We build and run welding stations for makers of crane masts and other long steel frames. Their welders now work along each frame by hand, from trestles. We need a gantry-mounted six-axis welding robot arm that serves the whole frame in one clamping. Each frame is turned and loaded by crane, so the station may stand on one side of it only. Wire and the control cabinet travel with the arm. Spatter, grinding dust and forklift traffic are normal.

We build 40 stations a year. Our works and regular suppliers cover moulding, forging, casting, fabrication, machining, gears, surface treatment and electrical assembly.

| Need | Target or limit |
|---|---|
| Arm's travel along / across the work | at least 7.0 m / 2.0 m |
| Speed of both travels | at least 400 mm/s |
| Reach, first arm axis to wrist centre | at least 1.8 m |
| Load on the wrist | 6 kg |
| Wrist working height | 0.5 to 1.8 m above the floor |
| Floor strip | 10.5 × 2.4 m |
| Height, arm lowered | 3.6 m, under the crane |
| Mass without wire and cabinet | 5.5 t |
| Repeatability at the wire tip | ±0.5 mm |
| Welding | 350 A, 1.2 mm wire, arc on half the time |
| Carried along | wire drum, 516 mm across, 250 kg of wire; cabinet, 140 kg |
| Tool face | ISO 9409-1-40-4-M6 |
| Protection of drives | IP54 |
| Safety | nothing drops when power fails; a full-speed overrun of either travel does no damage |
| Build cost without controls | €90,000 |

# The design

**One free side decides the gantry**

A portal would be stiffer, but its second leg stands where the crane loads. An arm on a floor carriage can't come down on the far side of the work. So a column runs on a floor track, and a boom carries the arm over the work, base up.

The arm's axis travels from 1,041 to 3,354 mm from the column's middle. With the carriage right out and the arm stretched outward, they and the boom pull about 2.1 t·m about the front rail. The column holds back about 1.0 t·m with an empty drum. The rails are 1,360 mm apart, so the rear one is pulled up by (2.1 − 1.0)/1.36 = 0.8 t. Plain wheels would lift. Profile rail, size 35, holds both ways, and the sleepers are anchored to the floor.

**A boom that mustn't twist**

With the arm stretched along the track, its weight twists the boom by about 1 kN·m. The boom is a closed box of 10 mm plate, about 500 × 455 mm between plate middles. Its torsion constant is 4 × 227,500²/191 = 1.08 × 10⁹ mm⁴, which gives about 0.06 mm at 2 m reach. The same plates as an open section have 19,700 × 10²/3 = 0.66 × 10⁶ mm⁴, some 1,600 times less.

Bending is mild: 500 kg at full travel lowers the boom by 4,905 × 2,739³/(3 × 210,000 × 7.06 × 10⁸) = 0.23 mm. Thin plate in closed boxes also keeps the mass down.

**Travels and their ends**

Both travels use a module 3 rack, a 20-tooth pinion and a 20:1 gearmotor. At 3,000 rpm that is 150 × π × 60/60 = 471 mm/s. The track drive gives 4.8 × 20/0.03 = 3,200 N, or 2,900 N after losses, for about 2.9 t.

An overrunning column brings ½ × 2,900 × 0.47² = 320 J. Its rotor adds 99 J, and a drive still pushing 5,500 N over 50 mm adds 275 J. Two 385 J absorbers at each end can take 770 J, which leaves only 76 J on an estimated mass. The carriage is far lighter and meets urethane buffers. Its rails lie 40 mm further out than the rack, so the blocks stay on them while the far buffer is pressed in. The stops behind these buffers have legs 20 mm thick. Legs of 14 mm would come close to yield if the drive keeps pushing, and 20 mm cuts their bending stress to 14²/20² = 0.49 of that. The boom's nose is 1 mm behind the outer stop, so the legs thicken toward the carriage.

**An arm sized from the shoulder**

The base face is 2,360 mm up and the shoulder 1,920 mm. An 800 mm upper arm, a 1,030 mm forearm, a 130 mm elbow offset and a 160 mm shoulder offset reach 160 + 800 + √(1,030² + 130²) = 1,998 mm. At 0.5 m height, 1.33 m of that is left sideways.

Stretched level, the estimated masses load the shoulder with (26 × 0.4 + 38 × 0.85 + 15 × 1.4 + 9 × 1.9 + 4 × 0.8) × 9.81 = 820 N·m. The 2 kW motor gives 9.5 × 121 × 0.85 = 980 N·m. Only 160 N·m is spare, so the links beyond the shoulder are aluminium. Base and turret don't load that joint, and are ductile iron for stiffness.

| Axis | Needs | Has, rated |
|---|---|---|
| Elbow | about 210 N·m | 405 N·m |
| Roll | 6 × 9.81 × 0.25 = 15 N·m | 31 N·m |
| Bend | 15 N·m, plus the wrist's own weight | 20 N·m |
| Twist | 5.9 N·m with the load 100 mm off axis | 7 N·m |

The swivel is vertical and carries no weight torque; it has 800 N·m for acceleration. The three large joints use cycloidal reducers whose main bearings carry the links. The wrist uses strain wave units.

**Keeping play away from the wire tip**

The roll motor can't sit on its axis, where the leads pass. A spur pair after the reducer would pass its whole play to the torch. Placed ahead of it, 0.1 mm at 33 mm radius is divided by 50, and gives 0.03 mm at a tip up to 525 mm off axis. The bend and twist motors lie crosswise in the forearm and drive by toothed belts.

**Torch and cables**

Water carries the torch's heat: 1.2 l/min warmed by 7 K takes about 600 W. The torch is a brazed copper core, potted in a stainless sleeve and jacket that carry no current. It leaves the tool flange through a collision mount and an insulating disc.

The roll axis has an 18 mm bore, enough for motor leads but not for the 23 mm torch package, which therefore runs outside the forearm. Its copper elbow bends on 120 mm, so 1.2 mm wire strains by 0.6/120 = 0.5%. Cables cross the swivel as loose cores in a three-quarter turn, so about a metre shares the twist. Each travel has an energy chain of 150 mm radius, about eight times its thickest cable.

**Forty a year, and the price**

At this number die tooling doesn't pay, and milling the links from solid wastes most of the block. They are sand castings with drafted walls, cored rooms and machining stock on the faces that matter. The gantry is cut plate: mostly laser for 10 mm, plasma for 20 and 30 mm. Bulkhead and ribs have tabs that locate them in slots and are plug welded, which saves fixtures. Rail beds start 25 mm thick and are milled to 20 mm after welding, so weld distortion is cut away.

Motors, reducers, rails, racks, chains, feeder and collision mount are bought.

**Assembly and service**

Track, column and boom are welded, milled and painted, and track and boom get their rails. Then the column goes on its blocks, the boom on the column and the carriage under the boom. The arm is built on the bench, turret and base first and the wire feeder last, turned over and bolted under the hanger; torch and hoses come last.

The cross gearmotor drops into a well in the mounting plate, so that its shaft end clears the carriage, and comes out through the hanger's back. Each arm joint has two reamed holes for a zero gauge. The wrist leads part at plugs in the forearm's root.

**Check against the brief**

| Target | Verdict |
|---|---|
| Travels | met: 7.8 m and 2.313 m |
| Speed | met: 470 mm/s |
| Reach | met: 1,998 mm |
| 6 kg | met while the load's centre lies within 7/(6 × 9.81) = 119 mm of the twist axis and about 0.3 m of the bend axis |
| Working height | met for the wrist centre; torch angles at each seam to be tested |
| Floor strip | met: 9.22 × 1.98 m on the floor; the column's shelves sweep 9.72 m |
| Height | met: 3.27 m |
| Mass | met by estimate: 0.215 + 2.3 + 0.22 × 9.2 = 4.54 t |
| Repeatability | to be tested |
| 350 A at half duty | to be tested |
| Drum and cabinet | met: a shelf for each, 750 × 580 mm; the wire's weight at mid-span stresses the 10 mm plate by 2,450 × 710/4/(580 × 10²/6) = 45 MPa, and it yields at 235 MPa |
| Tool face | met: four M6 on a 40 mm circle, a 25 mm register and a 6 mm dowel |
| IP54 | to be tested; the cable way through the swivel is open downward |
| Power failure | to be tested: every axis motor has a spring brake, which must hold the arm stretched out |
| Overrun | to be tested: the track's absorbers can take the energy only if neither gets more than 385/694 = 55% of it, so their shares must be worked out, and larger ones fitted if one gets more; the cross buffer's capacity has yet to be set against the carriage's ½ × 500 × 0.47² = 55 J, its rotor and the drive's push; the cross end stop keeps the hanging carriage on its rails. No station is delivered until the stop has stayed straight in a full-speed overrun with the drive still pushing |
| Cost | not costed; sand casting, cut plate and bought drives serve it, but bought parts and works' hours must be priced before release |

Weak spots that stay open:

- Near the end of the shoulder's range, the upper arm can meet a corner of the mounting plate, and the elbow can meet the hanger. The controller must lock these zones out.
- With the torch uppermost, its copper elbow meets the forearm from −75° of bend. That must be locked out too.
- The torch package bends on about 45 mm when roll and twist are both at their ends, which will shorten its life. The controller must keep the two from their ends together, or the package needs a wider path.
- The wire liner hangs free for 2.1 m before the feeder, and its swing has to be watched in trials. If it catches, it needs another support.
- The track's rails and rack have no covers against dust and spatter, and no barrier against forklifts, in the model yet. Both must be drawn before release.

design.py (build123d, millimetres) builds the pieces and their assembly, and ends with product, the parts list, where each made piece names the folder of its shop programs. Its other words: bodies: what moves as one, the first standing still; joins: how the copies of a body hold; joints: a tree, each at 0 in the pose drawn; stops: copies that meet at the end of a range; couples: gears, screws, belts and cables; cables: drawn only; order: each copy with the way it comes from, and how far; show: about six seconds of the product at work; stands: false if it is held, hung or bolted down; mounted: what a wall, door or bench holds; carries: the load of its use; yearly: how many are made in a year; spec: the ratings, loads, sizes and flows of such a product; drives: what moves each axis; tools: tool points with their payload; harnesses: wires and cables with their ends, holds and runs, cut to length. Part 1 of 6:

FILE: design.py
"""Six-axis arc welding arm, hung base-up from the boom of a travelling column."""

import math
from bisect import bisect
from collections import namedtuple
from functools import cache
from itertools import accumulate

from build123d import *


# ---------------------------------------------------------------- kinds of feature
# A side is "+X" to "-Z". A spot lies across that axis, as (y, z), (x, z) or (x, y); a level lies along it.
Thread = namedtuple("Thread", "pitch head key clearance counterbore")
Holes = namedtuple("Holes", "name side level spots d depth through tap tap_depth pitch sink sink_d reamed", defaults=(0, 0, 0, 0, 0, False))
Seat = namedtuple("Seat", "name side spot d top floor rough fit", defaults=(0, False))  # a round recess; rough: the hole that is there before
Pocket = namedtuple("Pocket", "name side window radius top floor")
Flat = namedtuple("Flat", "name side window top floor")
Plate = namedtuple("Plate", "thickness outline cutouts holes", defaults=((), ()))  # a cutout is (x, y, d) or an outline
Folded = namedtuple("Folded", "thickness radius width legs angles")  # legs: a Plate each, from x = 0 to the next bend
Servo = namedtuple("Servo", "size length flange pilot circle screw shaft reach sockets")
Socket = namedtuple("Socket", "mouth out d")
Buffer = namedtuple("Buffer", "d height thread stud")
Cycloid = namedtuple("Cycloid", "outside pilot spigot flange length circle screw output output_circle output_screw bore dowel", defaults=(0,))
Wave = namedtuple("Wave", "outside pilot cap circle screw output output_circle output_screw hollow", defaults=(0,))
Geared = namedtuple("Geared", "flange circle gearbox motor length rack")  # rack: the side on which the pinion meshes

METRIC = {3: Thread(0.5, 5.5, 2.5, 3.4, 6), 4: Thread(0.7, 7, 3, 4.5, 8), 5: Thread(0.8, 8.5, 4, 5.5, 9.5), 6: Thread(1, 10, 5, 6.6, 11),
          8: Thread(1.25, 13, 6, 9, 14.5), 10: Thread(1.5, 16, 8, 11, 17.5), 12: Thread(1.75, 18, 10, 13.5, 20),
          16: Thread(2, 24, 14, 17.5, 26), 20: Thread(2.5, 30, 17, 22, 33)}
DRAFT, LEAD_IN, SLIP, TIGHT, MILLED_PLAY = 1.5, 0.5, 0.04, 0.01, 0.1


def polar(radius, angle, about=(0, 0)):
    return about[0] + radius * math.cos(math.radians(angle)), about[1] + radius * math.sin(math.radians(angle))


def ring(circle, count, start=0, about=(0, 0)):
    return [polar(circle / 2, start + 360 * k / count, about) for k in range(count)]


def grid(us, vs):
    return [(u, v) for u in us for v in vs]


def both(half, about=0):
    return about - half, about + half


def oblong(us, vs, radius=0):
    """The outline of a rectangle; an outline is a list of corners (u, v, radius)."""
    return [(us[0], vs[0], radius), (us[1], vs[0], radius), (us[1], vs[1], radius), (us[0], vs[1], radius)]


def tapped(name, side, level, spots, size, length, through=False, pitch=0, depth=0):
    pitch = pitch or METRIC[size].pitch
    return Holes(name, side, level, spots, size - pitch, depth or length + (0 if through else 3 * pitch), through, size, length, pitch)


def cleared(name, side, level, spots, size, depth, sink=0):
    return Holes(name, side, level, spots, METRIC[size].clearance, depth, True, sink=sink, sink_d=METRIC[size].counterbore)


def reamed(name, side, level, spots, d, depth, through=False):
    return Holes(name, side, level, spots, d, depth, through, reamed=True)


def named(groups, name):
    return next(group for group in groups if group.name == name)


def stepped(start, *steps):
    """The points (diameter, level) of a stepped shaft or bore: each step is a diameter and the level where it ends."""
    levels = [start, *(end for _, end in steps)]
    return [(d, level) for k, (d, _) in enumerate(steps) for level in levels[k:k + 2]]


def section(outside, inside=None, edge=LEAD_IN):
    """The closed half section of a turned piece, with a lead-in chamfer on each square outer corner."""
    points = outside + (inside or [(0, outside[0][1]), (0, outside[-1][1])])[::-1]
    out = []
    for a, b, c in zip(points[-1:] + points, points, points[1:] + points[:1]):
        before, after = Vector((b[0] - a[0]) / 2, b[1] - a[1]), Vector((c[0] - b[0]) / 2, c[1] - b[1])
        if edge and b[0] and min(before.length, after.length) > 2.9 * edge and before.normalized().cross(after.normalized()).Z > 0.99:
            before, after = before.normalized() * edge, after.normalized() * edge
            out += [(b[0] - 2 * before.X, b[1] - before.Y), (b[0] + 2 * after.X, b[1] + after.Y)]
        else:
            out.append(b)
    return out


# ---------------------------------------------------------------- axes and pose
SHOULDER_OUT, SHOULDER_UP, UPPER_ARM, ELBOW_OFFSET, FOREARM, WRIST = 160, 440, 800, 130, 1030, 100
CARRIAGE_X, BASE_Z = 2235, 2360
POSE = {"J1": 90, "J2": 127, "J3": 154.2, "J4": -5, "J5": 13.7, "J6": 8, "feeder pivot": 26}
LIMITS = {"J1": (-170, 170), "J2": (-90, 160), "J3": (-85, 180), "J4": (-190, 190), "J5": (-130, 110), "J6": (-400, 400)}
TRACK_TRAVEL, CROSS_TRAVEL, FEEDER_SWING = (-3900, 3900), (-1194, 1119), 25

# ---------------------------------------------------------------- bought drives: catalogue sizes
SERVO_J1 = Servo(130, 156, 12, 110, 145, 8, 22, 55, (Socket((82, -22, 90), "-Y", 28), Socket((76, -18, 135), "-Y", 16)))
SERVO_J2 = Servo(130, 160, 12, 110, 145, 8, 22, 55, (Socket((82, -16, 125), "+Z", 28), Socket((76, 20, 150), "+Z", 16)))
SERVO_J3 = Servo(80, 140, 8, 70, 90, 6, 19, 35, (Socket((52, -16, 40), "+X", 17), Socket((52, -16, 62), "+X", 13)))
SERVO_J4 = Servo(60, 112, 7, 50, 70, 4, 11, 30, (Socket((37, 10, 52), "+Y", 13), Socket((37, 10, 74), "+Y", 13)))
SERVO_WRIST = Servo(40, 102, 6, 30, 46, 4, 8, 25, (Socket((-2, 24.5, 54), "-X", 9), Socket((-2, 24.5, 72), "-X", 11)))
KEYS = {25: (8, 3), 22: (8, 3), 19: (6, 2.5), 11: (4, 1.5)}
FLAT_DEPTH, SHAFT_COLLAR = 0.5, 8
CYCLOID_J1 = Cycloid(250, 199, 8, 20, 70, 233, 10, 176, 142, 12, 71)
CYCLOID_J2 = Cycloid(208, 160, 20, 25, 54, 187, 10, 134, 100, 12, 39, 10)
CYCLOID_J3 = Cycloid(159, 118, 18, 20, 42, 142, 8, 98, 68, 10, 33, 6)
CASE_SCREWS, OUTPUT_SCREWS, OUTPUT_PILOT, INPUT_STEM = 12, 9, 3, 28
WAVE_20, WAVE_17, WAVE_14 = Wave(90, 72, 70, 81, 4, 50, 33, 5, 21), Wave(80, 62, 48, 71, 4, 38, 27, 5), Wave(73, 54, 38, 66, 3, 31, 17, 4)
WAVE_NOSE, WAVE_FLANGE, WAVE_BACK = 20, 28, 34  # levels behind the output face
HOLLOW_INPUT, INPUT_END = 33, 37
INPUT_HOLES = tapped("wheel screws", "+Z", INPUT_END, ring(27, 4), 3, 7)
J1_MODULE, J1_WHEEL, J1_PINION = 2, 96, 28
J4_MODULE, J4_WHEEL, J4_PINION, J4_BACKLASH = 1, 66, 44, 0.05  # ahead of the reducer, which divides their play by 50
MITRE_MODULE, MITRE_TEETH, MITRE_BACK, MITRE_SCREW = 1.5, 20, 31, 25
BACKLASH = 0.1
BELT_PITCH, PULLEY_TEETH, PULLEY_D, BELT_WIDTH, BELT_BACK = 5, 20, 30.7, 9, 1.7  # HTD 5M
PULLEY_Y, PULLEY_SCREW, BELT_Y = 66, 18, 70.5
RATIO = {"J1": 36.75, "J2": 121, "J3": 126, "J4": 50, "J5": 80, "J6": 50}
BEARINGS = {"6816": (80, 100, 10), "6012": (60, 95, 18), "6807": (35, 47, 7), "6805": (25, 37, 7), "608": (8, 22, 7)}
SEALS = {"Sleeve seal": (65, 85, 10), "Roll seal": (80, 100, 10), "Tail seal": (40, 52, 7)}
CORD = 2  # of all O-rings


def case_spots(unit, about=(0, 0), start=15):
    return ring(unit.circle, CASE_SCREWS, start, about)


def output_spots(unit, about=(0, 0)):
    return ring(unit.output_circle, OUTPUT_SCREWS if isinstance(unit, Cycloid) else 6, 0, about)


def output_dowel(unit, side, level, about=(0, 0)):
    return reamed("output dowel", side, level, [polar(unit.output_circle / 2, 180, about)], unit.dowel, unit.dowel / 2 + 6)


def zero_hole(side, level, spot, depth=6):
    """Each joint has one on either side of its gap; a two-pin gauge drops into both at the joint's zero"""
    return reamed("zero hole", side, level, [spot], 4, depth)


def wave_spots(unit, about=(0, 0)):
    return ring(unit.circle, 8, 22.5, about)


def motor_spots(servo, about=(0, 0)):
    return ring(servo.circle, 2 if servo is SERVO_WRIST else 4, 45, about)


def motor_holes(servo):
    if servo is SERVO_WRIST:
        return tapped("flange", "-Z", 0, motor_spots(servo), servo.screw, servo.flange, True)
    return cleared("flange", "+Z", servo.flange, motor_spots(servo), servo.screw, servo.flange)


def collar_d(servo):
    return servo.shaft + 4 * (servo.shaft > 12)


def shaft_end(servo):
    return tapped("shaft end", "-Z", -servo.reach, [(0, 0)], 6, 15)


def output_holes(unit):
    if isinstance(unit, Cycloid):
        return tapped("output", "+Z", unit.length, output_spots(unit), unit.output_screw, 1.8 * unit.output_screw)
    return tapped("output", "-Z", 0, output_spots(unit), unit.output_screw, 9.5, depth=11)


# ---------------------------------------------------------------- guides and rack drives (size 35 profile rail, module 3 rack)
RAIL_LENGTH, RAIL_W, RAIL_H, GUIDE_H, BED_W, BED_BAR, BED_H = 2920, 34, 29, 48, 60, 25, 20
RAIL_HOLES = cleared("rail screws", "+Z", RAIL_H, [(80 * k, 0) for k in range(-18, 19)], 8, RAIL_H, 12)
RACK_W, RACK_MODULE, PINION_TEETH, RACK_BACKLASH = 29, 3, 20, 0.04
RACK_HOLES = RAIL_HOLES._replace(name="rack screws", spots=[(125 * (k + 0.5), 9 - RACK_W / 2) for k in range(-12, 12)])
PINION_D, RACK_LINE = RACK_MODULE * PINION_TEETH, RACK_W / 2 - RACK_MODULE  # the pitch circle, and the pitch line from the rack's middle
PINION_OFF, PINION_TURN = RACK_LINE + PINION_D / 2, 360 / (math.pi * PINION_D)
RACK_TEETH = 310
RACK_STEP = RACK_TEETH * math.pi * RACK_MODULE  # racks in a row are spaced by a gauge rack, so that the pitch runs on across their ends
BLOCK_L, BLOCK_W = 112, 100
BLOCK_SPOTS = grid(both(31), both(41))
BLOCK_HOLES = tapped("table screws", "+Z", GUIDE_H, BLOCK_SPOTS, 10, 18, True)
TABLE, BLOCK_SEAT = 30, 2
TABLE_GAP = GUIDE_H - BLOCK_SEAT
CROSS_GEARMOTOR, TRACK_GEARMOTOR = Geared(114, 130, 104, 84, 235, "-Y"), Geared(180, 215, 120, 130, 330, "+X")
GEARMOTOR_PILOT, GEARMOTOR_FLANGE, MESH_SLOT, PINION_Z = 80, 16, 2, (-TABLE - TABLE_GAP + 4, -TABLE - 6)  # the flange slides MESH_SLOT each way
PINION_SCREW = tapped("shaft end", "-Z", PINION_Z[0], [(0, 0)], 6, 15)
WASHERS = {5: (5.3, 10, 1), 8: (8.4, 16, 1.6), 10: (10.5, 20, 2)}  # ISO 7089
JACK_BLOCK, JACK_W, JACK_GAP, JACK_LENGTH = 20, 40, 5, 40  # its screw sets the mesh, and takes the force that parts the teeth
JACK_SCREW = tapped("jack screw", "+X", JACK_BLOCK, [(0, JACK_BLOCK / 2)], 8, JACK_BLOCK, True)


def bed_cuts(width, holes):
    """The seat of a rail or rack with its reference shoulder, and its screw holes: cut in line after welding."""
    return [Pocket("seat", "+Z", (both(RAIL_LENGTH / 2 + 12), (-width / 2, BED_W / 2 + 6)), 11, BED_BAR, BED_H), tapped(holes.name, "+Z", BED_H, holes.spots, 8, BED_H, True)]


RAIL_BED, RACK_BED = bed_cuts(RAIL_W, RAIL_HOLES), bed_cuts(RACK_W, RACK_HOLES)


def gearmotor_holes(unit):
    return cleared("flange", "+Z", GEARMOTOR_FLANGE, ring(unit.circle, 4, 45), 8, GEARMOTOR_FLANGE)


def table_holes(blocks, spots, unit, drive):
    """The holes of a plate that rides on four blocks and carries a gearmotor."""
    return [cleared("block screws", "+Z", TABLE, [(x + u, y + v) for x, y in blocks for u, v in spots], 10, TABLE, 11),
            tapped("gearmotor screws", "+Z", TABLE, ring(unit.circle, 4, 45, drive), 8, 22, True, depth=TABLE)]


def block_seats(rails):
    """The two strips that are faced under a table; the first rail's blocks lie against the edge of theirs."""
    return (rails[0] - BLOCK_W, rails[0] + BLOCK_W / 2), (rails[1] - BLOCK_W / 2 - 1, rails[1] + BLOCK_W)


# ---------------------------------------------------------------- energy chains: x toward the bend, from under the moving end, z from the tray's floor
CHAIN_R, CHAIN_W, CHAIN_H, CHAIN_BAND, CHAIN_STAY, CHAIN_LAG = 150, 146, 80, 14, 5, 110  # the fixed end lies CHAIN_LAG nearer the bend
CROSS_BEND, TRACK_BEND, CHAIN_END, CHAIN_COMB, CHAIN_FOOT = 920, 2140, 30, 35, 10
SLEEVE_T, SLEEVE_STRAP, SLEEVE_BOOT = 4, 24, (-75, 45, 350)  # the boom's chain wears a spatter sleeve, whose boot hangs down over the riser
CHAIN_SCREWS = cleared("end screws", "+Z", CHAIN_FOOT, grid(both(10), both(35)), 5, CHAIN_FOOT, 5)
TRAY_LENGTH, TRAY_T, TRAY_W, TRAY_H, TRAY_LIP, TRAY_ANCHOR = 1340, 3, 170, 115, 12, 40  # the fixed end is screwed down TRAY_ANCHOR from a tray's end
TRAY_LEGS = (TRAY_LIP, TRAY_H - 4 * TRAY_T, TRAY_W - 4 * TRAY_T, TRAY_H - 2 * TRAY_T)
TRAY_HOLES = tapped("chain screws", "+Z", TRAY_T, [(TRAY_LEGS[2] / 2 + v, TRAY_ANCHOR + u) for u, v in CHAIN_SCREWS.spots], 5, TRAY_T, True)
TRAY = Folded(TRAY_T, TRAY_T, (0, TRAY_LENGTH), [Plate(TRAY_T, oblong((0, leg), (0, TRAY_LENGTH)), [], [TRAY_HOLES] * (k == 2)) for k, leg in enumerate(TRAY_LEGS)], (-90, 90, 90))
BOX_WALL, RISER, TOW_ARM, PIPE_CLAMP_RIM = 4, 80, 50, 10


def chain_seat(size):
    """The holes for a chain's moving end in a box section that lies along y."""
    return tapped("chain screws", "+Z", size / 2, CHAIN_SCREWS.spots, 5, BOX_WALL, True)


# ---------------------------------------------------------------- floor track, three rails long
TRACK_RAILS, TRACK_RACK, TROUGH_X, TRACK_LENGTHS, TROUGH_LENGTHS = (-560, 800), 710, -880, (-1, 0, 1), 4
SLEEPER_Y = [TRAY_LENGTH * k for k in range(-3, 4)]
BEAM_W, BEAM_H, BEAM_WALL, BEAM_LENGTH, BEAM_X = 250, 150, 10, 4600, (-560, 755)  # two lengths of beam are butt-welded over the middle sleeper
SLEEPER = Plate(20, oblong((-980, 1000), both(110), 15), [(x, y, 30) for x, y in grid((-740, 945), both(55))] + [oblong(both(48, TROUGH_X), both(22, TRAY_ANCHOR), 10)],  # the window clears the chain's screws
                [tapped("earth screw", "+Z", 20, [(945, 0)], 8, 20, True)])
TRACK_BED = SLEEPER.thickness + BEAM_H
SLIDE_Y, SLIDE_Z, SLIDE_BLOCK_Y = 520, TRACK_BED + BED_H + TABLE_GAP, 370
SLIDE_BLOCKS, SLIDE_DRIVE = grid(TRACK_RAILS, both(SLIDE_BLOCK_Y)), (TRACK_RACK - PINION_OFF, 0)
SLIDE = Plate(TABLE, oblong((-640, 880), both(SLIDE_Y), 20), [oblong(both(380), both(280), 60), (*SLIDE_DRIVE, GEARMOTOR_PILOT + 3 * MESH_SLOT)],
              [h._replace(sink=0) for h in table_holes(SLIDE_BLOCKS, [(v, u) for u, v in BLOCK_SPOTS], TRACK_GEARMOTOR, SLIDE_DRIVE)] + [tapped("earth screw", "+Z", TABLE, [(300, 450)], 8, TABLE, True)])
SLIDE_SEATS = [Pocket("block seat", "-Z", (xs, both(SLIDE_Y + 12)), 11, 0, BLOCK_SEAT) for xs in block_seats(TRACK_RAILS)]
SLIDE_GUSSET = Plate(20, [(0, 0, 0), (385, 0, 0), (385, 60, 0), (30, 600, 0), (0, 600, 0)], [(120, 200, 70)])  # carries a side wall out over its front block
EARTH_WASHER, EARTH_LUG = 0.8, 1  # the washer's teeth bite through the paint under the lug
TRAVEL_BUFFER = Buffer(50, 50, 10, 14)
ABSORBER_D, ABSORBER_BODY, ABSORBER_REACH = 36, (-88, 20), 101  # M36 x 1.5; the two of one end stop the column and its motor's rotor from full speed, with the drive at its peak
STOP_LEG, STOP_FOOT, STOP_WALL, CROSS_STOP_WALL, STOP_W, STOP_SPOTS = 120, 80, 14, 20, 130, grid((58,), (-45, 0, 45))
STOP_SCREWS, STRIKE = cleared("stop screws", "+Z", STOP_WALL, STOP_SPOTS, 10, STOP_WALL), [(0, BED_H + TABLE_GAP + TABLE / 2)]
END_STOP_HOLES = [cleared("stop screws", "+Z", CROSS_STOP_WALL, STOP_SPOTS, 10, CROSS_STOP_WALL), tapped("buffer", "+X", CROSS_STOP_WALL, STRIKE, TRAVEL_BUFFER.thread, CROSS_STOP_WALL, True)]
TRACK_STOP_HOLES = [STOP_SCREWS, tapped("shock absorber", "+X", STOP_WALL, STRIKE, ABSORBER_D, STOP_WALL, True, 1.5)]
TRACK_STOP = TRACK_TRAVEL[1] + SLIDE_Y + ABSORBER_REACH + STOP_WALL
BEAM_HOLES = tapped("stop screws", "+Z", BEAM_H / 2, [(TRACK_STOP - u, v) for u, v in STOP_SPOTS], 10, BEAM_WALL, True)

# ---------------------------------------------------------------- column
COLUMN_X, COLUMN_Y, COLUMN_FOOT, COLUMN_TOP, WALL = 480, 380, SLIDE_Z + TABLE, 2755, 10
BULKHEAD_Z, TAB, TAB_X, TAB_Y = 1935, 165, (-315, 0, 315), both(190)
TAB_SLOT = (BULKHEAD_Z - 0.2, BULKHEAD_Z + 20.2)
WINDOW, WINDOW_Z, TRIM, TRIM_LIP = (95, 88, 20), (1405, 2260), 3, 8  # a window's half width, half height and corner


def window(size, at=(0, 0), inset=0):
    return oblong(both(size[0] - inset, at[0]), both(size[1] - inset, at[1]), size[2] - inset)


COLUMN_SIDE = Plate(WALL, oblong(both(COLUMN_X), (COLUMN_FOOT, COLUMN_TOP)), [window(WINDOW, (0, z)) for z in WINDOW_Z] + [oblong(both(TAB / 2 + 1, x), TAB_SLOT) for x in TAB_X])
TOW_ARM_Y = (-CHAIN_W / 2, -COLUMN_X - TROUGH_X)
COLUMN_END = Plate(WALL, oblong(both(COLUMN_Y - WALL), (COLUMN_FOOT, COLUMN_TOP)), [oblong(both(TAB / 2 + 1, y), TAB_SLOT) for y in TAB_Y])


def tabbed(x, y, tab=5):
    """The bulkhead's outline: its tabs stand half-way into the slots of the walls, and are plug welded."""
    half = [(-x, -y)] + [(c + u * TAB / 2, -y - v) for c in TAB_X for u, v in ((-1, 0), (-1, tab), (1, tab), (1, 0))]
    half += [(x, -y)] + [(x + v, c + u * TAB / 2) for c in TAB_Y for u, v in ((-1, 0), (-1, tab), (1, tab), (1, 0))]
    return [(s * u, s * v, 0) for s in (1, -1) for u, v in half]


BULKHEAD = Plate(20, tabbed(COLUMN_X - WALL, COLUMN_Y - WALL), [oblong(both(370), both(270), 80)])
CAP_OUTLINE, CAP_SPOTS = oblong((-495, 615), both(395), 20), grid((-320, -140, 130, 330), both(325)) + grid((565,), both(335))
COLUMN_CAP = Plate(20, CAP_OUTLINE, [oblong(both(350), both(190), 60)], [tapped("boom screws", "+Z", 20, CAP_SPOTS, 16, 20, True)])
CAP_GUSSET, CAP_GUSSET_Y = Plate(WALL, [(0, 0, 0), (0, -150, 0), (25, -150, 0), (125, -25, 0), (125, 0, 0)], [(42, -62, 36)]), (-290, 0, 290)
DRUM_AT, DRUM_Z, DRUM_D, DRUM_H = (-170, -680), 1130, 510, 770
SHELF = Plate(WALL, [(-470, -COLUMN_Y, 0), (-470, -960, 40), (280, -960, 40), (280, -COLUMN_Y, 0)])
SHELF_GUSSET, SHELF_GUSSET_X = Plate(WALL, [(0, 0, 0), (0, 500, 0), (-25, 500, 0), (-290, 20, 0), (-290, 0, 0)]), (-455, 255)
SHELF_KERB = Plate(WALL, [(-200, 0, 0), (200, 0, 0), (200, 40, 15), (-200, 40, 15)])  # keeps the drum on when the column brakes
BOOSTER_AT = (40, -760, 2665)
BOOSTER_SPOTS, BOOSTER_LINE = grid((45, 95), both(25)), (-30, 36)
BOOSTER_ARM = Plate(WALL, [(-COLUMN_Y - BOOSTER_AT[1], -50, 0), (-COLUMN_Y - BOOSTER_AT[1], 60, 0), (20, 45, 8), (20, -45, 8)], [],
                    [tapped("booster screws", "+Z", WALL, BOOSTER_SPOTS, 8, WALL, True)])
BOOSTER_HOLES = cleared("back plate", "+Z", 10, BOOSTER_SPOTS, 8, 10)

# ---------------------------------------------------------------- boom
BOOM_Z, BOOM_TOP, BOOM_Y, WEB_Y = COLUMN_TOP + 40, 3260, 270, 255
BOOM_REAR, BOOM_SEAM, BOOM_END = -470, 1200, 3640
WEB_Z = (BOOM_Z + WALL, BOOM_TOP - WALL)
BOOM_FOOT = Plate(20, CAP_OUTLINE, COLUMN_CAP.cutouts, [cleared("boom screws", "+Z", 20, CAP_SPOTS, 16, 20)])
CARRIAGE_HALF, CROSS_STOP_Y = 215, (-72, 70)
CROSS_STOPS = [CARRIAGE_X + travel + math.copysign(CARRIAGE_HALF + TRAVEL_BUFFER.height + CROSS_STOP_WALL, travel) for travel in CROSS_TRAVEL]
CROSS_STOP_HOLES = [tapped("stop screws", "+Z", WALL, [(x - s * u, y + v) for u, v in STOP_SPOTS], 10, WALL, True) for x, y, s in zip(CROSS_STOPS, CROSS_STOP_Y, (-1, 1))]
BOOM_FLANGE = Plate(WALL, oblong((BOOM_SEAM, BOOM_END), both(BOOM_Y)), [], CROSS_STOP_HOLES[1:])
BOOM_SOLE = Plate(WALL, oblong((BOOM_REAR, BOOM_SEAM), both(BOOM_Y)), [oblong(both(330), both(170), 60)], CROSS_STOP_HOLES[:1])
BOOM_RIB_X, REAR_RIB_X, RIB_TAB, RIB_TAB_Z = (840, 1540, 2240, 2940), 315, 110, (2910, 3120)
TRAY_X, TRAY_Z, TRAY_Y = 845, 2880, -440
TRAY_LINE, TRAY_FLOOR, TRAY_BRACKET_X = TRAY_Y + TRAY_W / 2, TRAY_Z + TRAY_T, (TRAY_X + 20, TRAY_X + TRAY_LENGTH, TRAY_X + 2 * TRAY_LENGTH - 20)
TRAY_FOOT, TRAY_BOLTS = 64, grid((40,), (17, 48))  # from the foot's free end, and down from the tray
TRAY_BRACKET = Folded(6, 6, (0, 65), [Plate(6, [(0, 0, 6), (TRAY_FOOT, 0, 0), (TRAY_FOOT, 65, 0), (0, 65, 6)], [(*s, 9) for s in TRAY_BOLTS]),
                                      Plate(6, [(0, 0, 0), (173, 0, 0), (173, 12, 0), (28, 65, 0), (0, 65, 0)], [(38, 30, 20)])], (90,))
TRAY_FOOT_END = TRAY_FOOT + TRAY_BRACKET.radius + TRAY_BRACKET.thickness / 2


def rib_slots(*xs):
    return [oblong((x - 1, x + WALL + 1), both(RIB_TAB / 2 + 1, z)) for x, z in grid(xs, RIB_TAB_Z)]


def bracket_threads(*xs):
    return tapped("bracket screws", "+Z", WALL, [(x + TRAY_FOOT_END - u, TRAY_Z - v) for x in xs for u, v in TRAY_BOLTS], 8, WALL, True)


def boom_rib(top, tab=5):
    """Its tabs stand half-way into the slots of the boom's sides, and are plug welded."""
    y = WEB_Y - WALL
    side = [(y, WEB_Z[0], 15), *((y + v, z + u * RIB_TAB / 2, 0) for z in RIB_TAB_Z for u, v in ((-1, 0), (-1, tab), (1, tab), (1, 0))), (y, top, 15)]
    return Plate(WALL, side + [(-u, z, r) for u, z, r in side[::-1]], [oblong(both(170), (WEB_Z[0] + 60, top - 70), 60)])


BOOM_WEB = Plate(WALL, oblong((BOOM_SEAM, BOOM_END), WEB_Z), rib_slots(*BOOM_RIB_X[1:]), [bracket_threads(*TRAY_BRACKET_X[1:])])
CHEEK_WINDOW, CHEEK_WINDOW_AT = (110, 50, 45), (650, 2930)
BACK_LEGS, BACK_BEND = (640, 520, 510), 6  # the boom's back falls toward the rear in two bends
BOOM_BACK = Folded(WALL, 16, both(BOOM_Y), [Plate(WALL, oblong((0, leg), both(BOOM_Y))) for leg in BACK_LEGS], (BACK_BEND, BACK_BEND))
BACK_SETBACK = BOOM_BACK.radius * math.tan(math.radians(BACK_BEND / 2))
BACK_KNEE = (BOOM_SEAM - BACK_LEGS[0] - BACK_SETBACK, WEB_Z[1])
BACK_HIP = polar(BACK_LEGS[1] + 2 * BACK_SETBACK, 180 + BACK_BEND, BACK_KNEE)
BACK_TAIL = BACK_HIP[1] - (BACK_HIP[0] - BOOM_REAR) * math.tan(math.radians(2 * BACK_BEND))
BOOM_CHEEK = Plate(WALL, [(BOOM_REAR, WEB_Z[0], 0), (BOOM_SEAM, WEB_Z[0], 0), (BOOM_SEAM, WEB_Z[1], 0), (*BACK_KNEE, 16), (*BACK_HIP, 16), (BOOM_REAR, BACK_TAIL, 0)],
                   [window(CHEEK_WINDOW, CHEEK_WINDOW_AT), *rib_slots(REAR_RIB_X, BOOM_RIB_X[0])], [bracket_threads(TRAY_BRACKET_X[0])])
BOOM_RIB, REAR_RIB = boom_rib(WEB_Z[1]), boom_rib(WEB_Z[1] - 30)
BOOM_NOSE = Plate(WALL, oblong(both(BOOM_Y + 3), (BOOM_Z - 10, BOOM_TOP + 10), 10))
BOOM_TAIL = Plate(WALL, oblong(both(BOOM_Y), (BOOM_Z, round(BACK_TAIL) + WALL), 3))
BOOM_GUSSET, BOOM_GUSSET_X = Plate(WALL, [(0, WALL + 10, 0), (BOOM_Y - WEB_Y + 10, WALL + 10, 0), (BOOM_Y - WEB_Y + 10, 0, 0), (125, 0, 0), (125, 40, 0), (50, 295, 20), (0, 295, 0)],
                                   [(30, 240, 32), (75, 60, 32)]), (-390, 20, 490)
CROSS_X, CROSS_RAILS = 2095, both(190)
CROSS_RAIL_X = CROSS_X + 40  # the rails lie further out than the rack, and carry the blocks through the far buffer's stroke

# ---------------------------------------------------------------- carriage and hanger, about the J1 axis
CARRIAGE_Z = BOOM_Z - BED_H - TABLE_GAP
CARRIAGE_BLOCKS = grid(both(135), CROSS_RAILS)
HANGER_SPOTS, HANGER_DOWELS = grid(both(196), (-150, -50, 50, 150)), grid(both(196), (0,))
CARRIAGE = Plate(TABLE, oblong(both(CARRIAGE_HALF), both(255), 10), [(0, 0, GEARMOTOR_PILOT + 3 * MESH_SLOT)],
                 [*table_holes(CARRIAGE_BLOCKS, BLOCK_SPOTS, CROSS_GEARMOTOR, (0, 0)), tapped("hanger screws", "+Z", TABLE, HANGER_SPOTS, 12, TABLE, True),
                  reamed("hanger dowels", "+Z", TABLE, HANGER_DOWELS, 10, 15), tapped("edge holes", "+X", CARRIAGE_HALF, grid((-80, -25, 25, 80), (TABLE / 2,)), 6, 7)])
CARRIAGE_SEATS = [Pocket("block seat", "-Z", (both(CARRIAGE_HALF + 12), ys), 11, 0, BLOCK_SEAT) for ys in block_seats(CROSS_RAILS)]
HANGER_X, HANGER_Y, HANGER_Z = 170, 200, (BASE_Z + 50, CARRIAGE_Z - TABLE - 20)
HANGER_TOP = Plate(20, oblong(both(CARRIAGE_HALF), both(245), 10), [oblong(both(110), both(140), 30)],
                   [cleared("hanger screws", "+Z", 20, HANGER_SPOTS, 12, 20), reamed("hanger dowels", "+Z", 20, HANGER_DOWELS, 10, 20, True)])
POST, POST_WALL, POST_Y, STRUT_SLOPE, STRUT_LENGTH, JIB_LENGTH = 60, 4, -675, 26, 680, 390
POST_Z = (2790, TRAY_FLOOR + 2 * CHAIN_R - RISER - POST)
STRUT_SCREWS = (525, 655)
STRUT_SPOTS = [polar(s, -STRUT_SLOPE, (POST_Y, POST_Z[0])) for s in STRUT_SCREWS]
STRUT_HOLES = cleared("strut screws", "-Y", -POST / 2, [(0, s) for s in STRUT_SCREWS], 10, POST, POST - POST_WALL)
POST_MITRE = (90 - STRUT_SLOPE) / 2
HANGER_SIDE = Plate(20, oblong(both(225), HANGER_Z), [oblong(both(48), z, 10) for z in ((2430, 2505), (2575, 2657))],
                    [tapped("strut screws", "+Z", 20, STRUT_SPOTS, 10, 20, True), Holes("plug weld holes", "+Z", 20, grid(both(HANGER_Y - WALL / 2), (2465, 2650)) + [(HANGER_Y - WALL / 2, 2557)], 10, 20, True)])
BOX_W, BOX_H, BOX_DEPTH, BOX_Z = 180, 170, 105, 2580
BOX_HOLES = cleared("corner screws", "+Z", BOX_DEPTH, grid(both(78), both(73)), 6, BOX_DEPTH, BOX_DEPTH - 10)
BOX_GLAND, BOX_GLANDS = 18, {"spare": ("-X", (55, 50)), "supply": ("-X", (15, 50)), "motor": ("-Y", (-50, 60)), "earth": ("-Y", (50, 25))}
HANGER_WEB = Plate(WALL, oblong(both(HANGER_X - 20), HANGER_Z), [oblong(both(115), (2422, 2490), 10)],
                   [tapped("box screws", "+Z", WALL, [(x, BOX_Z + z) for x, z in BOX_HOLES.spots], 6, WALL, True), tapped("earth screw", "+Z", WALL, [(122, 2530)], 8, WALL, True)])
HANGER_BACK = Plate(WALL, HANGER_WEB.outline, [oblong(both(100), (HANGER_Z[0] + 12, HANGER_Z[1] - 12), 25)])  # the gearmotor comes out through this window
MOUNT_OUTLINE = [(-232, -235, 40), (232, -235, 32), (232, 235, 32), (-232, 235, 40), (-290, 110, 40), (-290, -110, 40)]  # the rear corners are cut back for the upper arm
LEVEL_SPOTS = grid(both(203), both(200))
FOOT_SPOTS, FOOT_DOWELS = grid(both(145), both(145)), [(110, -152), (110, 152)]
HANGER_FOOT = Plate(20, MOUNT_OUTLINE, [oblong(both(110), both(140), 30), *((*spot, 26) for spot in HANGER_SPOTS)],  # a driver reaches the hanger screws through the round holes
                    [cleared("levelling bolts", "+Z", 20, LEVEL_SPOTS, 20, 20)])
GEARMOTOR_WELL = Seat("gearmotor well", "-Z", (0, 0), 90, 0, 15)
MOUNTING_PLATE = Plate(30, MOUNT_OUTLINE, [], [tapped("levelling bolts", "+Z", 30, LEVEL_SPOTS, 20, 30, True), tapped("base screws", "+Z", 30, FOOT_SPOTS, 16, 30, True),
                                              reamed("base dowels", "+Z", 30, FOOT_DOWELS, 10, 15)])

# ---------------------------------------------------------------- base: z from the mounting face toward the turret
FOOT, FOOT_H, BASE_D, BASE_TOP_D, BASE_H, BASE_WALL, STOCK = 340, 20, 312, 300, 178, 13, 3
FOOT_RELIEF, LUG_TOP = (96, 9), 200  # between the corner pads: half its length, and its depth
DECK = (112, 132)
TURRET_Z = 208
DECK_SEAT = TURRET_Z - CYCLOID_J1.length
PANEL_X, PANEL_Z, PANEL_BOX_Y, PANEL_BOX_H = -280, 63, 118, 128
PANEL_WINDOW, PANEL_SPOTS = 96, grid((-100, -44, 44, 100), both(46, PANEL_Z))
SOCKET_Y, SOCKET_PIECES = {"power": -72, "signal": -16}, {"power": "Panel socket", "signal": "Signal socket"}
PHASE_POLES, EARTH_POLES, SIGNAL_POLES = 20, 6, 12  # modules Han EEE (two slots), E and DD; a 10B frame has three slots
TERMINAL_HOLE, CONTROL_HOLE = tapped("welding terminal", "+Z", 5, [(29, 81)], 30, 5, True, 1.5), tapped("control socket", "+Z", 5, [(74, 81)], 20, 5, True, 1.5)
MEDIA = {"air": 6, "gas": 6, "water": 8, "return": 8}  # hose diameters
COUPLING_HOLES = tapped("hose couplings", "+Z", 5, [(19 + 21 * k, 42) for k in range(len(MEDIA))], 10, 5, True, 1)
TERMINAL_ENDS, CONTROL_ENDS, COUPLING_ENDS = (-28, 72), (-10, 22), (-16, 26)  # inside and outside, from the plate's outer face
SOCKET_HOLES = cleared("flange", "+Z", 4, grid(both(16), both(41.5)), 4, 4)  # size 10B bulkhead housing
SOCKET_H, SOCKET_BACK, BATTERY_AT = 28, 8, (-238, 0)
BATTERY_SPOTS, BOARD_SPOTS = grid(both(18), both(62)), grid(both(18), both(42))
BOARD_W, BOARD_L, BOARD_T, SPACER_H, BOARD_PLUG = 46, 94, 1.6, 6, (0, 34)
CELL_PEGS = [(6, 7.25), (-6, -39.25)]  # of an AA cell holder
BASE_POSTS, POST_H, SLEEVE_SPIGOT = [(-125, -42), (-125, 42)], 70, 68
SLEEVE_SEAT_D, SLEEVE_SEAT, OUTLET_AT = 73, DECK_SEAT - 12, (-12, DECK_SEAT - 9)  # the seat lies inside the reducer's O-ring, and is the top of the hanging arm's J1 grease room
BASE_CUTS = [Flat("mounting face", "-Z", ((-290, 175), both(175)), -STOCK, 0),
             Seat("rim", "+Z", (0, 0), BASE_TOP_D + 4, LUG_TOP, BASE_H, BASE_TOP_D - 2 * BASE_WALL - 2),
             Seat("reducer pad", "+Z", (0, 0), 224, DECK_SEAT + 6, DECK_SEAT + OUTPUT_PILOT, 50),
             Seat("reducer pilot", "+Z", (0, 0), CYCLOID_J1.output + MILLED_PLAY, DECK_SEAT + OUTPUT_PILOT, DECK_SEAT, 50, True),
             Seat("sleeve seat", "+Z", (0, 0), SLEEVE_SEAT_D, DECK_SEAT, SLEEVE_SEAT, 50),
             Seat("sleeve bore", "+Z", (0, 0), SLEEVE_SPIGOT, SLEEVE_SEAT, DECK[0] - 1, 50, True),
             Pocket("lid seat", "+Z", (both(33, BATTERY_AT[0]), both(74)), 11, PANEL_BOX_H, PANEL_BOX_H - 2),
             Pocket("battery window", "+Z", (both(26, BATTERY_AT[0]), both(53)), 11, PANEL_BOX_H - 2, DECK[0] - 1),
             Pocket("gate", "-Z", ((FOOT / 2 - 2.5, FOOT / 2 + 21), both(45)), 11, 0, FOOT_H - 5),
             Pocket("foot relief", "-Z", ((BASE_D / 2 - 2, FOOT / 2 + 14), both(FOOT_RELIEF[0])), 11, 0, FOOT_RELIEF[1]),
             *(Pocket("foot relief", "-Z", (both(FOOT_RELIEF[0]), sorted((s * (BASE_D / 2 - 2), s * (FOOT / 2 + 14)))), 11, 0, FOOT_RELIEF[1]) for s in (-1, 1)),
             *(Pocket("connector face", side, ((PANEL_X - 23, PANEL_X), both(132)), 11, top, PANEL_Z + past) for side, top, past in (("-Z", 0, 1), ("+Z", PANEL_BOX_H, -1)))]
FOOT_HOLES = cleared("base screws", "+Z", FOOT_H, FOOT_SPOTS, 16, FOOT_H, 2)
BASE_DRAINS = cleared("drain holes", "-Z", DECK[0], ring(244, 4, 45), 6, DECK[1] - DECK[0])
DECK_HOLES = cleared("reducer screws", "-Z", DECK[0], output_spots(CYCLOID_J1), 12, DECK_SEAT + 6 - DECK[0], 2)
BASE_HOLES = [FOOT_HOLES._replace(side="-Z", level=0, sink=0), Holes("spot faces", "+Z", FOOT_H, FOOT_SPOTS, 28, FOOT_HOLES.sink, False), DECK_HOLES,
              reamed("base dowels", "-Z", 0, FOOT_DOWELS, 10, FOOT_H, True), tapped("tie posts", "-Z", DECK[0], BASE_POSTS, 6, 10),
              tapped("lid screws", "+Z", PANEL_BOX_H - 2, [(BATTERY_AT[0] + x, y) for x, y in BATTERY_SPOTS], 4, 9.5)]
PANEL_HOLES = tapped("plate screws", "-X", PANEL_X, PANEL_SPOTS, 5, 9.5)
BASE_ZERO = zero_hole("+Y", BASE_TOP_D / 2 + 1, (0, BASE_H - 12), 8)
OUTLET_WELL = Holes("outlet well", "-Y", -BASE_D / 2, [OUTLET_AT], 14, 20, False)
J1_OUTLET = tapped("J1 grease outlet", "-Y", OUTLET_WELL.level + OUTLET_WELL.depth, [OUTLET_AT], 10, 12, pitch=1, depth=107)  # from the sleeve's seat, between two reducer screws
CONNECTOR_PLATE = Plate(5, oblong(both(109), both(55, PANEL_Z), 8), [oblong(both(18, y), both(34, PANEL_Z), 3) for y in SOCKET_Y.values()] + [(*s, 5.5) for s in PANEL_SPOTS],
                        [tapped("socket screws", "+Z", 5, [(y + u, PANEL_Z + v) for y in SOCKET_Y.values() for u, v in SOCKET_HOLES.spots], 4, 5, True),
                         TERMINAL_HOLE, CONTROL_HOLE, COUPLING_HOLES])
BATTERY_LID = Plate(4, oblong(both(32), both(73), 11), [(*s, 4.5) for s in BATTERY_SPOTS], [tapped("board spacers", "+Z", 4, BOARD_SPOTS, 3, 4, True)])
STOP_RADIUS, STOP_PIN, STOP_SLEEVE = 186, 20, (36, 25)  # the J1 stop's urethane sleeve meets the lug of the base just past either limit

# ---------------------------------------------------------------- turret: x forward, the upper arm on its -y side
SHOULDER = (SHOULDER_OUT, SHOULDER_UP)
TURRET_TOP, TURRET_SIDE, J1_MOTOR_Z, GEAR_ROOF, SLEEVE_D = 305, -160, 300, 265, 65
TURRET_D, SKIRT_D, SKIRT_Z, SKIRT_BORE = 314, 280, BASE_H + 3, CYCLOID_J1.outside + 6  # the skirt makes the neck between base and turret, and hides the reducer
TURRET_NECK = [(226, 20, 130, -50, 100, 3, 3), (262, 18, 152, -52, 118, 3, 3), (296, 26, 168, -46, 122, 3, 3), (330, 44, 200, -28, 114, 3, 3), (366, 58, 234, -8, 70, 3, 3), (404, 70, 246, -4, 40, 3, 3),
               (436, 80, 238, -3, 30, 3, 3)]
NECK_ROOM = [(250, 46, 120, -30, 84, 3, 3), (276, 44, 136, -30, 102, 3, 3), (300, 50, 152, -24, 104, 3, 3), (324, 64, 172, -10, 96, 3, 3)]
J1_MOTOR_ANGLE = 170
J1_MOTOR_AT = polar(J1_MODULE * (J1_WHEEL + J1_PINION) / 2, J1_MOTOR_ANGLE)
J1_CASE_START = J1_MOTOR_ANGLE - 165
CHEEK_R, J2_CASE_Y, J2_MOTOR_Y = 105, -2, 40
J1_PORTS, BRACKET_SPOTS, TURRET_POST = [(-20, 82), (20, -82)], grid((-95, 15), (228, 268)), (-15, 125)
J2_STOP_FRONT, J2_STOP_X, J2_STOP_BACK, J2_STOP_Z = (-100, 250), 114, (-95, -105), 300  # the upper arm meets these buffers just past either limit
FRONT_BUFFER, BACK_BUFFER, ELBOW_BUFFER = Buffer(40, 30, 8, 10), Buffer(50, 70, 10, 12), Buffer(30, 25, 8, 10)
TURRET_CUTS = [Flat("skirt face", "-Z", ((-150, 170), both(150)), SKIRT_Z - 7, SKIRT_Z),
               Seat("reducer face", "-Z", (0, 0), SKIRT_BORE, SKIRT_Z, TURRET_Z, 180),
               Seat("J1 stop face", "-Z", (STOP_RADIUS, 0), 42, TURRET_Z - 5, TURRET_Z),
               Seat("gear room", "-Z", (0, 0), CYCLOID_J1.pilot - 0.6, TURRET_Z, GEAR_ROOF - 4, 180),
               Seat("gear room roof", "-Z", (0, 0), CYCLOID_J1.pilot - 0.6, GEAR_ROOF - 4, GEAR_ROOF, 56),
               Seat("J1 pilot", "-Z", (0, 0), CYCLOID_J1.pilot + MILLED_PLAY, TURRET_Z, TURRET_Z + 10, CYCLOID_J1.pilot - 0.6, True),
               Seat("bearing seat", "-Z", (0, 0), 100 + SLIP, GEAR_ROOF, GEAR_ROOF + 10, 56, True),
               Seat("bearing relief", "-Z", (0, 0), 94, GEAR_ROOF + 10, GEAR_ROOF + 12, 56),
               Seat("seal seat", "-Z", (0, 0), 85, GEAR_ROOF + 12, GEAR_ROOF + 23, 56, True),
               Seat("sleeve way", "+Z", (0, 0), SLEEVE_D + 3, TURRET_TOP + 12, GEAR_ROOF + 22, 56),
               Pocket("J1 motor seat", "+Z", (both(80, J1_MOTOR_AT[0] - 11), both(70, J1_MOTOR_AT[1])), 11, TURRET_TOP, J1_MOTOR_Z),
               Seat("pinion room", "+Z", J1_MOTOR_AT, 68, J1_MOTOR_Z, 234),
               Seat("J1 motor pilot", "+Z", J1_MOTOR_AT, SERVO_J1.pilot, J1_MOTOR_Z, J1_MOTOR_Z - 5, 68, True),
               Seat("J2 reducer face", "-Y", SHOULDER, 2 * CHEEK_R + 6, J2_CASE_Y - 28, J2_CASE_Y),
               Seat("J2 pilot", "-Y", SHOULDER, CYCLOID_J2.pilot + MILLED_PLAY, J2_CASE_Y, J2_CASE_Y + CYCLOID_J2.spigot + 2, 0, True),
               Flat("bracket face", "-Y", ((-135, 70), (200, 310)), TURRET_SIDE - STOCK, TURRET_SIDE),
               Pocket("J2 motor seat", "+Y", (both(70, SHOULDER_OUT), both(70, SHOULDER_UP)), 11, J2_MOTOR_Y + 30, J2_MOTOR_Y),
               Seat("J2 motor pilot", "-Y", SHOULDER, SERVO_J2.pilot, J2_CASE_Y + CYCLOID_J2.spigot + 2, J2_MOTOR_Y + 6, 0, True),
               Seat("J2 front stop face", "+X", J2_STOP_FRONT, FRONT_BUFFER.d + 6, 146, J2_STOP_X),
               Seat("J2 back stop face", "+Z", J2_STOP_BACK, BACK_BUFFER.d + 2, TURRET_TOP, J2_STOP_Z)]

TURRET_HOLES = [tapped("J1 case screws", "-Z", TURRET_Z, case_spots(CYCLOID_J1, start=J1_CASE_START), 10, 17.5),
                tapped("J1 motor screws", "+Z", J1_MOTOR_Z, motor_spots(SERVO_J1, J1_MOTOR_AT), 8, 16),
                tapped("tie post", "+Z", TURRET_TOP, [TURRET_POST], 6, 14)._replace(sink=4, sink_d=16),
                tapped("J2 case screws", "-Y", J2_CASE_Y, case_spots(CYCLOID_J2, SHOULDER), 10, 20),
                tapped("bracket screws", "-Y", TURRET_SIDE, BRACKET_SPOTS, 6, 14),
                tapped("J2 motor screws", "+Y", J2_MOTOR_Y, motor_spots(SERVO_J2, SHOULDER), 8, 15, depth=17.5),
                tapped("J2 front stop", "+X", J2_STOP_X, [J2_STOP_FRONT], 8, 12, depth=14), tapped("J2 back stop", "+Z", J2_STOP_Z, [J2_STOP_BACK], 10, 14, depth=16.5)]
J1_STOP, TURRET_ZERO = tapped("J1 stop", "-Z", TURRET_Z, [(STOP_RADIUS, 0)], 16, 28, True), zero_hole("+Y", SKIRT_D / 2 + 1, (0, SKIRT_Z + 11), 7)
TURRET_PORTS = [tapped("J1 grease ports", "+Z", TURRET_TOP, J1_PORTS, 10, 12, True, 1, TURRET_TOP - GEAR_ROOF), tapped("J2 grease port", "+Z", SHOULDER_UP + CHEEK_R - 0.5, [(SHOULDER_OUT, 27)], 10, 12, True, 1, 54.5)]
SLEEVE_END, SLEEVE_BORE, SEAL_TRACK = TURRET_TOP - 5, 57, (GEAR_ROOF + 5, GEAR_ROOF + 27)  # the track is hardened and ground, and a 15 degree cone leads the lip onto it
SLEEVE_FIT = SLEEVE_SPIGOT + 8 * TIGHT  # ground with the track: it holds the sleeve and keeps the grease in
CABLE_SLEEVE = section(stepped(DECK[0], (SLEEVE_FIT, SLEEVE_SEAT), (SLEEVE_SEAT_D - 0.2, SLEEVE_SEAT + 3), (SLEEVE_D, SEAL_TRACK[1])) + [(SLEEVE_D - 4, SLEEVE_END)],
                       [(SLEEVE_BORE + 7, DECK[0]), (SLEEVE_BORE, DECK[0] + 6), (SLEEVE_BORE, SLEEVE_END - 4), (SLEEVE_BORE + 2, SLEEVE_END)])
J1_PINION_W, J1_PINION_HUB = 22, SERVO_J1.reach - SHAFT_COLLAR
J1_PINION_BLANK = section(stepped(0, (J1_MODULE * (J1_PINION + 2), J1_PINION_W), (38, J1_PINION_HUB)), stepped(0, (SERVO_J1.shaft, J1_PINION_HUB)))
END_WASHER = Plate(3, (0, 0, 32), [(0, 0, 6.6)])
HOSE_D, LOOM_D, CLAMP_H, CLAMP_PITCH, GLAND_H = 26, 19, 36, 36, 14
CABLE_BRACKET_Z, TURRET_CLAMP_X = 214, -10
BRACKET_FACE = [(0, -155, 8), (22, -172, 8), (68, -150, 8), (68, -70, 10), (84, -55, 0), (90, -55, 0), (90, 35, 0), (84, 35, 0), (48, 72, 10), (0, 72, 8)]
CABLE_BRACKET = Folded(6, 6, (-55, 35), [Plate(6, BRACKET_FACE, [(z - CABLE_BRACKET_Z, x, 6.6) for x, z in BRACKET_SPOTS]),
                                         Plate(6, [(0, -55, 0), (40, -55, 6), (40, 35, 6), (0, 35, 0)], [], [tapped("clamp screw", "-Z", 0, [(20, TURRET_CLAMP_X)], 6, 6, True)])], (90,))


def ring_holes(unit):
    """A guard ring takes the heads of a reducer's case screws; levels as on the reducer."""
    top = unit.length - OUTPUT_PILOT - 2
    return cleared("case screws", "+Z", top, case_spots(unit), unit.screw, top - unit.flange, unit.screw + 1)


SHOULDER_RING_D, ELBOW_RING_D, ELBOW_RING_NECK = CYCLOID_J2.outside, 180, 165
SHOULDER_RING_HOLES, ELBOW_RING_HOLES = ring_holes(CYCLOID_J2), ring_holes(CYCLOID_J3)
SHOULDER_RING = section(stepped(CYCLOID_J2.flange, (SHOULDER_RING_D, SHOULDER_RING_HOLES.level)), stepped(CYCLOID_J2.flange, (CYCLOID_J2.pilot + 0.2, SHOULDER_RING_HOLES.level)))
ELBOW_RING = section([(ELBOW_RING_NECK, 1), (ELBOW_RING_NECK, 19), (ELBOW_RING_D, 25), (ELBOW_RING_D, ELBOW_RING_HOLES.level - 3), (ELBOW_RING_D - 6, ELBOW_RING_HOLES.level)],
                     stepped(1, (CYCLOID_J3.outside + 0.4, CYCLOID_J3.flange), (CYCLOID_J3.pilot + 0.2, ELBOW_RING_HOLES.level)))
SHOULDER_RING_ZERO, ELBOW_RING_ZERO = zero_hole("-X", -SHOULDER_RING_D / 2, (0, 38)), zero_hole("+Y", ELBOW_RING_D / 2, (0, 29.5))

# ---------------------------------------------------------------- upper arm: x from the shoulder to the elbow
ARM_PARTING, ARM_OUTER, ARM_CROWN, ARM_INNER, ARM_WALL = -113, -152, -157, -63, 9
ARM_PLAN = [(0, 112, -58, 3), (50, 105, -58, 3), (115, 83, -60, 3.2), (180, 68, -62, 3.4), (255, 62, ARM_INNER, 3.4), (380, 59, ARM_INNER, 3.4), (500, 58, ARM_INNER, 3.4),
            (580, 60, -74, 3.4), (630, 63, -74, 3.4), (690, 71, -74, 3.4), (740, 73, -76, 3.2)]  # along the arm: half depth, inner face, fullness of the outer side
ARM_ROWS = [(x, -half, half, ARM_CROWN, inner, 4, full) for x, half, inner, full in ARM_PLAN] + [(UPPER_ARM, -54, 54, ARM_CROWN + 2, -84, 4, 2.6)]
ARM_ROOM = [(x, ARM_WALL - half, half - ARM_WALL, ARM_OUTER + 13, inner - ARM_WALL, 4, 4) for x, half, inner, _ in ARM_PLAN[2:-1]]
ARM_STEP, ARM_STEP_Y = [(512, 30, 13), (530, 74, 13), (712, 76, 13), (745, 30, 13)], (-146, -76)  # the raised pad that meets the J3 stop
J2_FACE, J3_CASE_Y = J2_CASE_Y - CYCLOID_J2.length, -68
J3_FACE = J3_CASE_Y - CYCLOID_J3.length
ELBOW = (UPPER_ARM, 0)
SHOULDER_HUB, ELBOW_HUB, SHOULDER_WELL, ELBOW_WELL, SHOULDER_FLOOR, ELBOW_FLOOR = 2 * ARM_PLAN[0][1], 170, 128, 90, -82, -130
ARM_WINDOWS, ARM_WINDOW = (292, 478), (130, 46)
ARM_CLAMPS, ARM_COVER_SPOTS = [(185, 0), (620, 0)], grid((222, 361, 440, 575), both(32))
SHOULDER_CAP, ELBOW_CAP = (130, 10), (95, 8)  # diameter and depth of the end caps, which lie flush
ARM_CUTS = [Flat("outer face", "-Y", ((-90, UPPER_ARM + 70), both(90)), ARM_CROWN - 1, ARM_OUTER),
            Seat("shoulder well", "-Y", (0, 0), SHOULDER_WELL, ARM_OUTER, SHOULDER_FLOOR),
            Seat("elbow well", "-Y", ELBOW, ELBOW_WELL, ARM_OUTER, ELBOW_FLOOR),
            *(Seat("cap seat", "-Y", spot, d, ARM_OUTER, ARM_OUTER + depth, well, True) for spot, (d, depth), well in (((0, 0), SHOULDER_CAP, SHOULDER_WELL), (ELBOW, ELBOW_CAP, ELBOW_WELL))),
            Pocket("gate", "-Y", (both(40), (-SHOULDER_HUB / 2 - 20, -SHOULDER_HUB / 2 + 3)), 11, ARM_PARTING - 22, ARM_PARTING + 16),
            Seat("shoulder face", "+Y", (0, 0), SHOULDER_HUB + 6, J2_FACE + 6, J2_FACE + OUTPUT_PILOT),
            Seat("shoulder pilot", "+Y", (0, 0), CYCLOID_J2.output + MILLED_PLAY, J2_FACE + OUTPUT_PILOT, J2_FACE, 0, True),
            Seat("elbow face", "+Y", ELBOW, 192, J3_FACE + 7, J3_FACE + OUTPUT_PILOT),
            Seat("elbow pilot", "+Y", ELBOW, CYCLOID_J3.output, J3_FACE + OUTPUT_PILOT, J3_FACE, 0, True)]
SHOULDER_HOLES = cleared("J2 output screws", "-Y", SHOULDER_FLOOR, output_spots(CYCLOID_J2), 12, J2_FACE + 1 - SHOULDER_FLOOR)
ELBOW_HOLES = cleared("J3 output screws", "-Y", ELBOW_FLOOR, output_spots(CYCLOID_J3, ELBOW), 10, J3_FACE + 6 - ELBOW_FLOOR)
ARM_PORTS = [tapped("J2 grease outlet", "-Y", SHOULDER_FLOOR, [(0, 0)], 10, 11, True, 1, SHOULDER_HOLES.depth), tapped("J3 grease outlet", "-Y", ELBOW_FLOOR, [ELBOW], 10, 11, True, 1, ELBOW_HOLES.depth)]
ARM_HOLES = [SHOULDER_HOLES, ELBOW_HOLES, *ARM_PORTS, output_dowel(CYCLOID_J2, "+Y", J2_FACE), output_dowel(CYCLOID_J3, "+Y", J3_FACE, ELBOW),
             tapped("clamp screws", "-Y", ARM_OUTER, ARM_CLAMPS, 6, 14, True),
             tapped("cover screws", "-Y", ARM_OUTER, ARM_COVER_SPOTS, 4, 9.5)]
ARM_DRAINS = cleared("drain holes", "+Y", ARM_INNER, [(x, 0) for x in ARM_WINDOWS], 6, ARM_WALL + 1)
ARM_ZEROS = [zero_hole("+Z", SHOULDER_RING_D / 2, (0, J2_FACE - 4), 8), zero_hole("+X", UPPER_ARM + ELBOW_HUB / 2, (J3_FACE - 4, 0))]
SHOULDER_WASHER, ELBOW_WASHER = (Plate(5, (0, 0, well - 2), [(0, 0, 2 * unit.output_circle - well + 2), *((*s, METRIC[unit.output_screw].clearance) for s in output_spots(unit))])
                                 for unit, well in ((CYCLOID_J2, SHOULDER_WELL), (CYCLOID_J3, ELBOW_WELL)))  # hard rings that spread the screws' preload over the casting
ARM_COVER = Plate(2, oblong((150, 645), both(39), 14), [(*s, 4.5) for s in ARM_COVER_SPOTS] + [(*s, 6.6) for s in ARM_CLAMPS])

# ---------------------------------------------------------------- elbow housing: origin on J3, x along the forearm, z toward its axis
ELBOW_Y, ELBOW_REAR, ELBOW_NOSE, ELBOW_TOP, ELBOW_PAD, ELBOW_LID = 61, -82, 206, 248, 192, -10
BARREL_D, BARREL_Y, MOTOR_WELL, J3_MOTOR_Y, NOSE_D = 162, 72, 126, -30, 140
ROLL, J4_DRIVE = (0, ELBOW_OFFSET), (0, ELBOW_OFFSET + J4_MODULE * (J4_WHEEL + J4_PINION) / 2)
ELBOW_EDGE = 20
ELBOW_SIDE = [(ELBOW_REAR - 40, 22, 22), (0, ELBOW_LID - 4, 22), (203, ELBOW_LID - 4, 44), (203, 122, 22), (148, 146, 22), (148, ELBOW_PAD + 3, 22), (30, ELBOW_PAD + 3, 30), (-30, ELBOW_TOP + 1, 40), (ELBOW_REAR - 40, ELBOW_TOP + 1, 22)]
FRONT_BEARING, J4_FACE, ROLL_CORE = 175, ELBOW_REAR + WAVE_FLANGE, 66
GLAND_AT, PIVOT_AT, PIVOT_Y = (176, 66), (20, 140), ELBOW_Y - 2
PIVOT_STOP_R = 75
PIVOT_STOP = tapped("feeder stop", "+Y", PIVOT_Y, [polar(PIVOT_STOP_R, 0, PIVOT_AT)], 10, 18.5, depth=21.5)
ELBOW_STOP_AT, ELBOW_STOP_Y, ELBOW_STOP_W, ELBOW_STOP_H = (126, 108), -60, 40, 44  # the upper arm meets its buffers end-on, just past either limit
ELBOW_STOP_HOLES = [cleared("stop screws", "+Z", ELBOW_STOP_H, [(-10, 11), (11, -10)], 8, ELBOW_STOP_H),
                    *(tapped("buffer", side, -ELBOW_STOP_W / 2, [(0, ELBOW_STOP_H - ELBOW_BUFFER.d / 2)], ELBOW_BUFFER.thread, ELBOW_BUFFER.stud + 2) for side in ("-X", "-Y"))]
GEAR_PLATE_X = ELBOW_REAR - 34
GEAR_PLATE_SPOTS, REAR_COVER_SPOTS = grid(both(46), (92, 168)) + grid(both(34), (236,)), grid(both(50), (32, 222))
BUMPER_Y, BUMPER_Z = -40, -80
ELBOW_LID_SPOTS, BUMPER_SPOTS, HOSE_BRACKET_SPOTS = grid((93, 163), both(44)), grid((0,), both(18, BUMPER_Y)), grid((82, 112), both(40))
MOTOR_CAP_SPOTS, PIVOT_CIRCLE = ring(143, 4, 45), 66
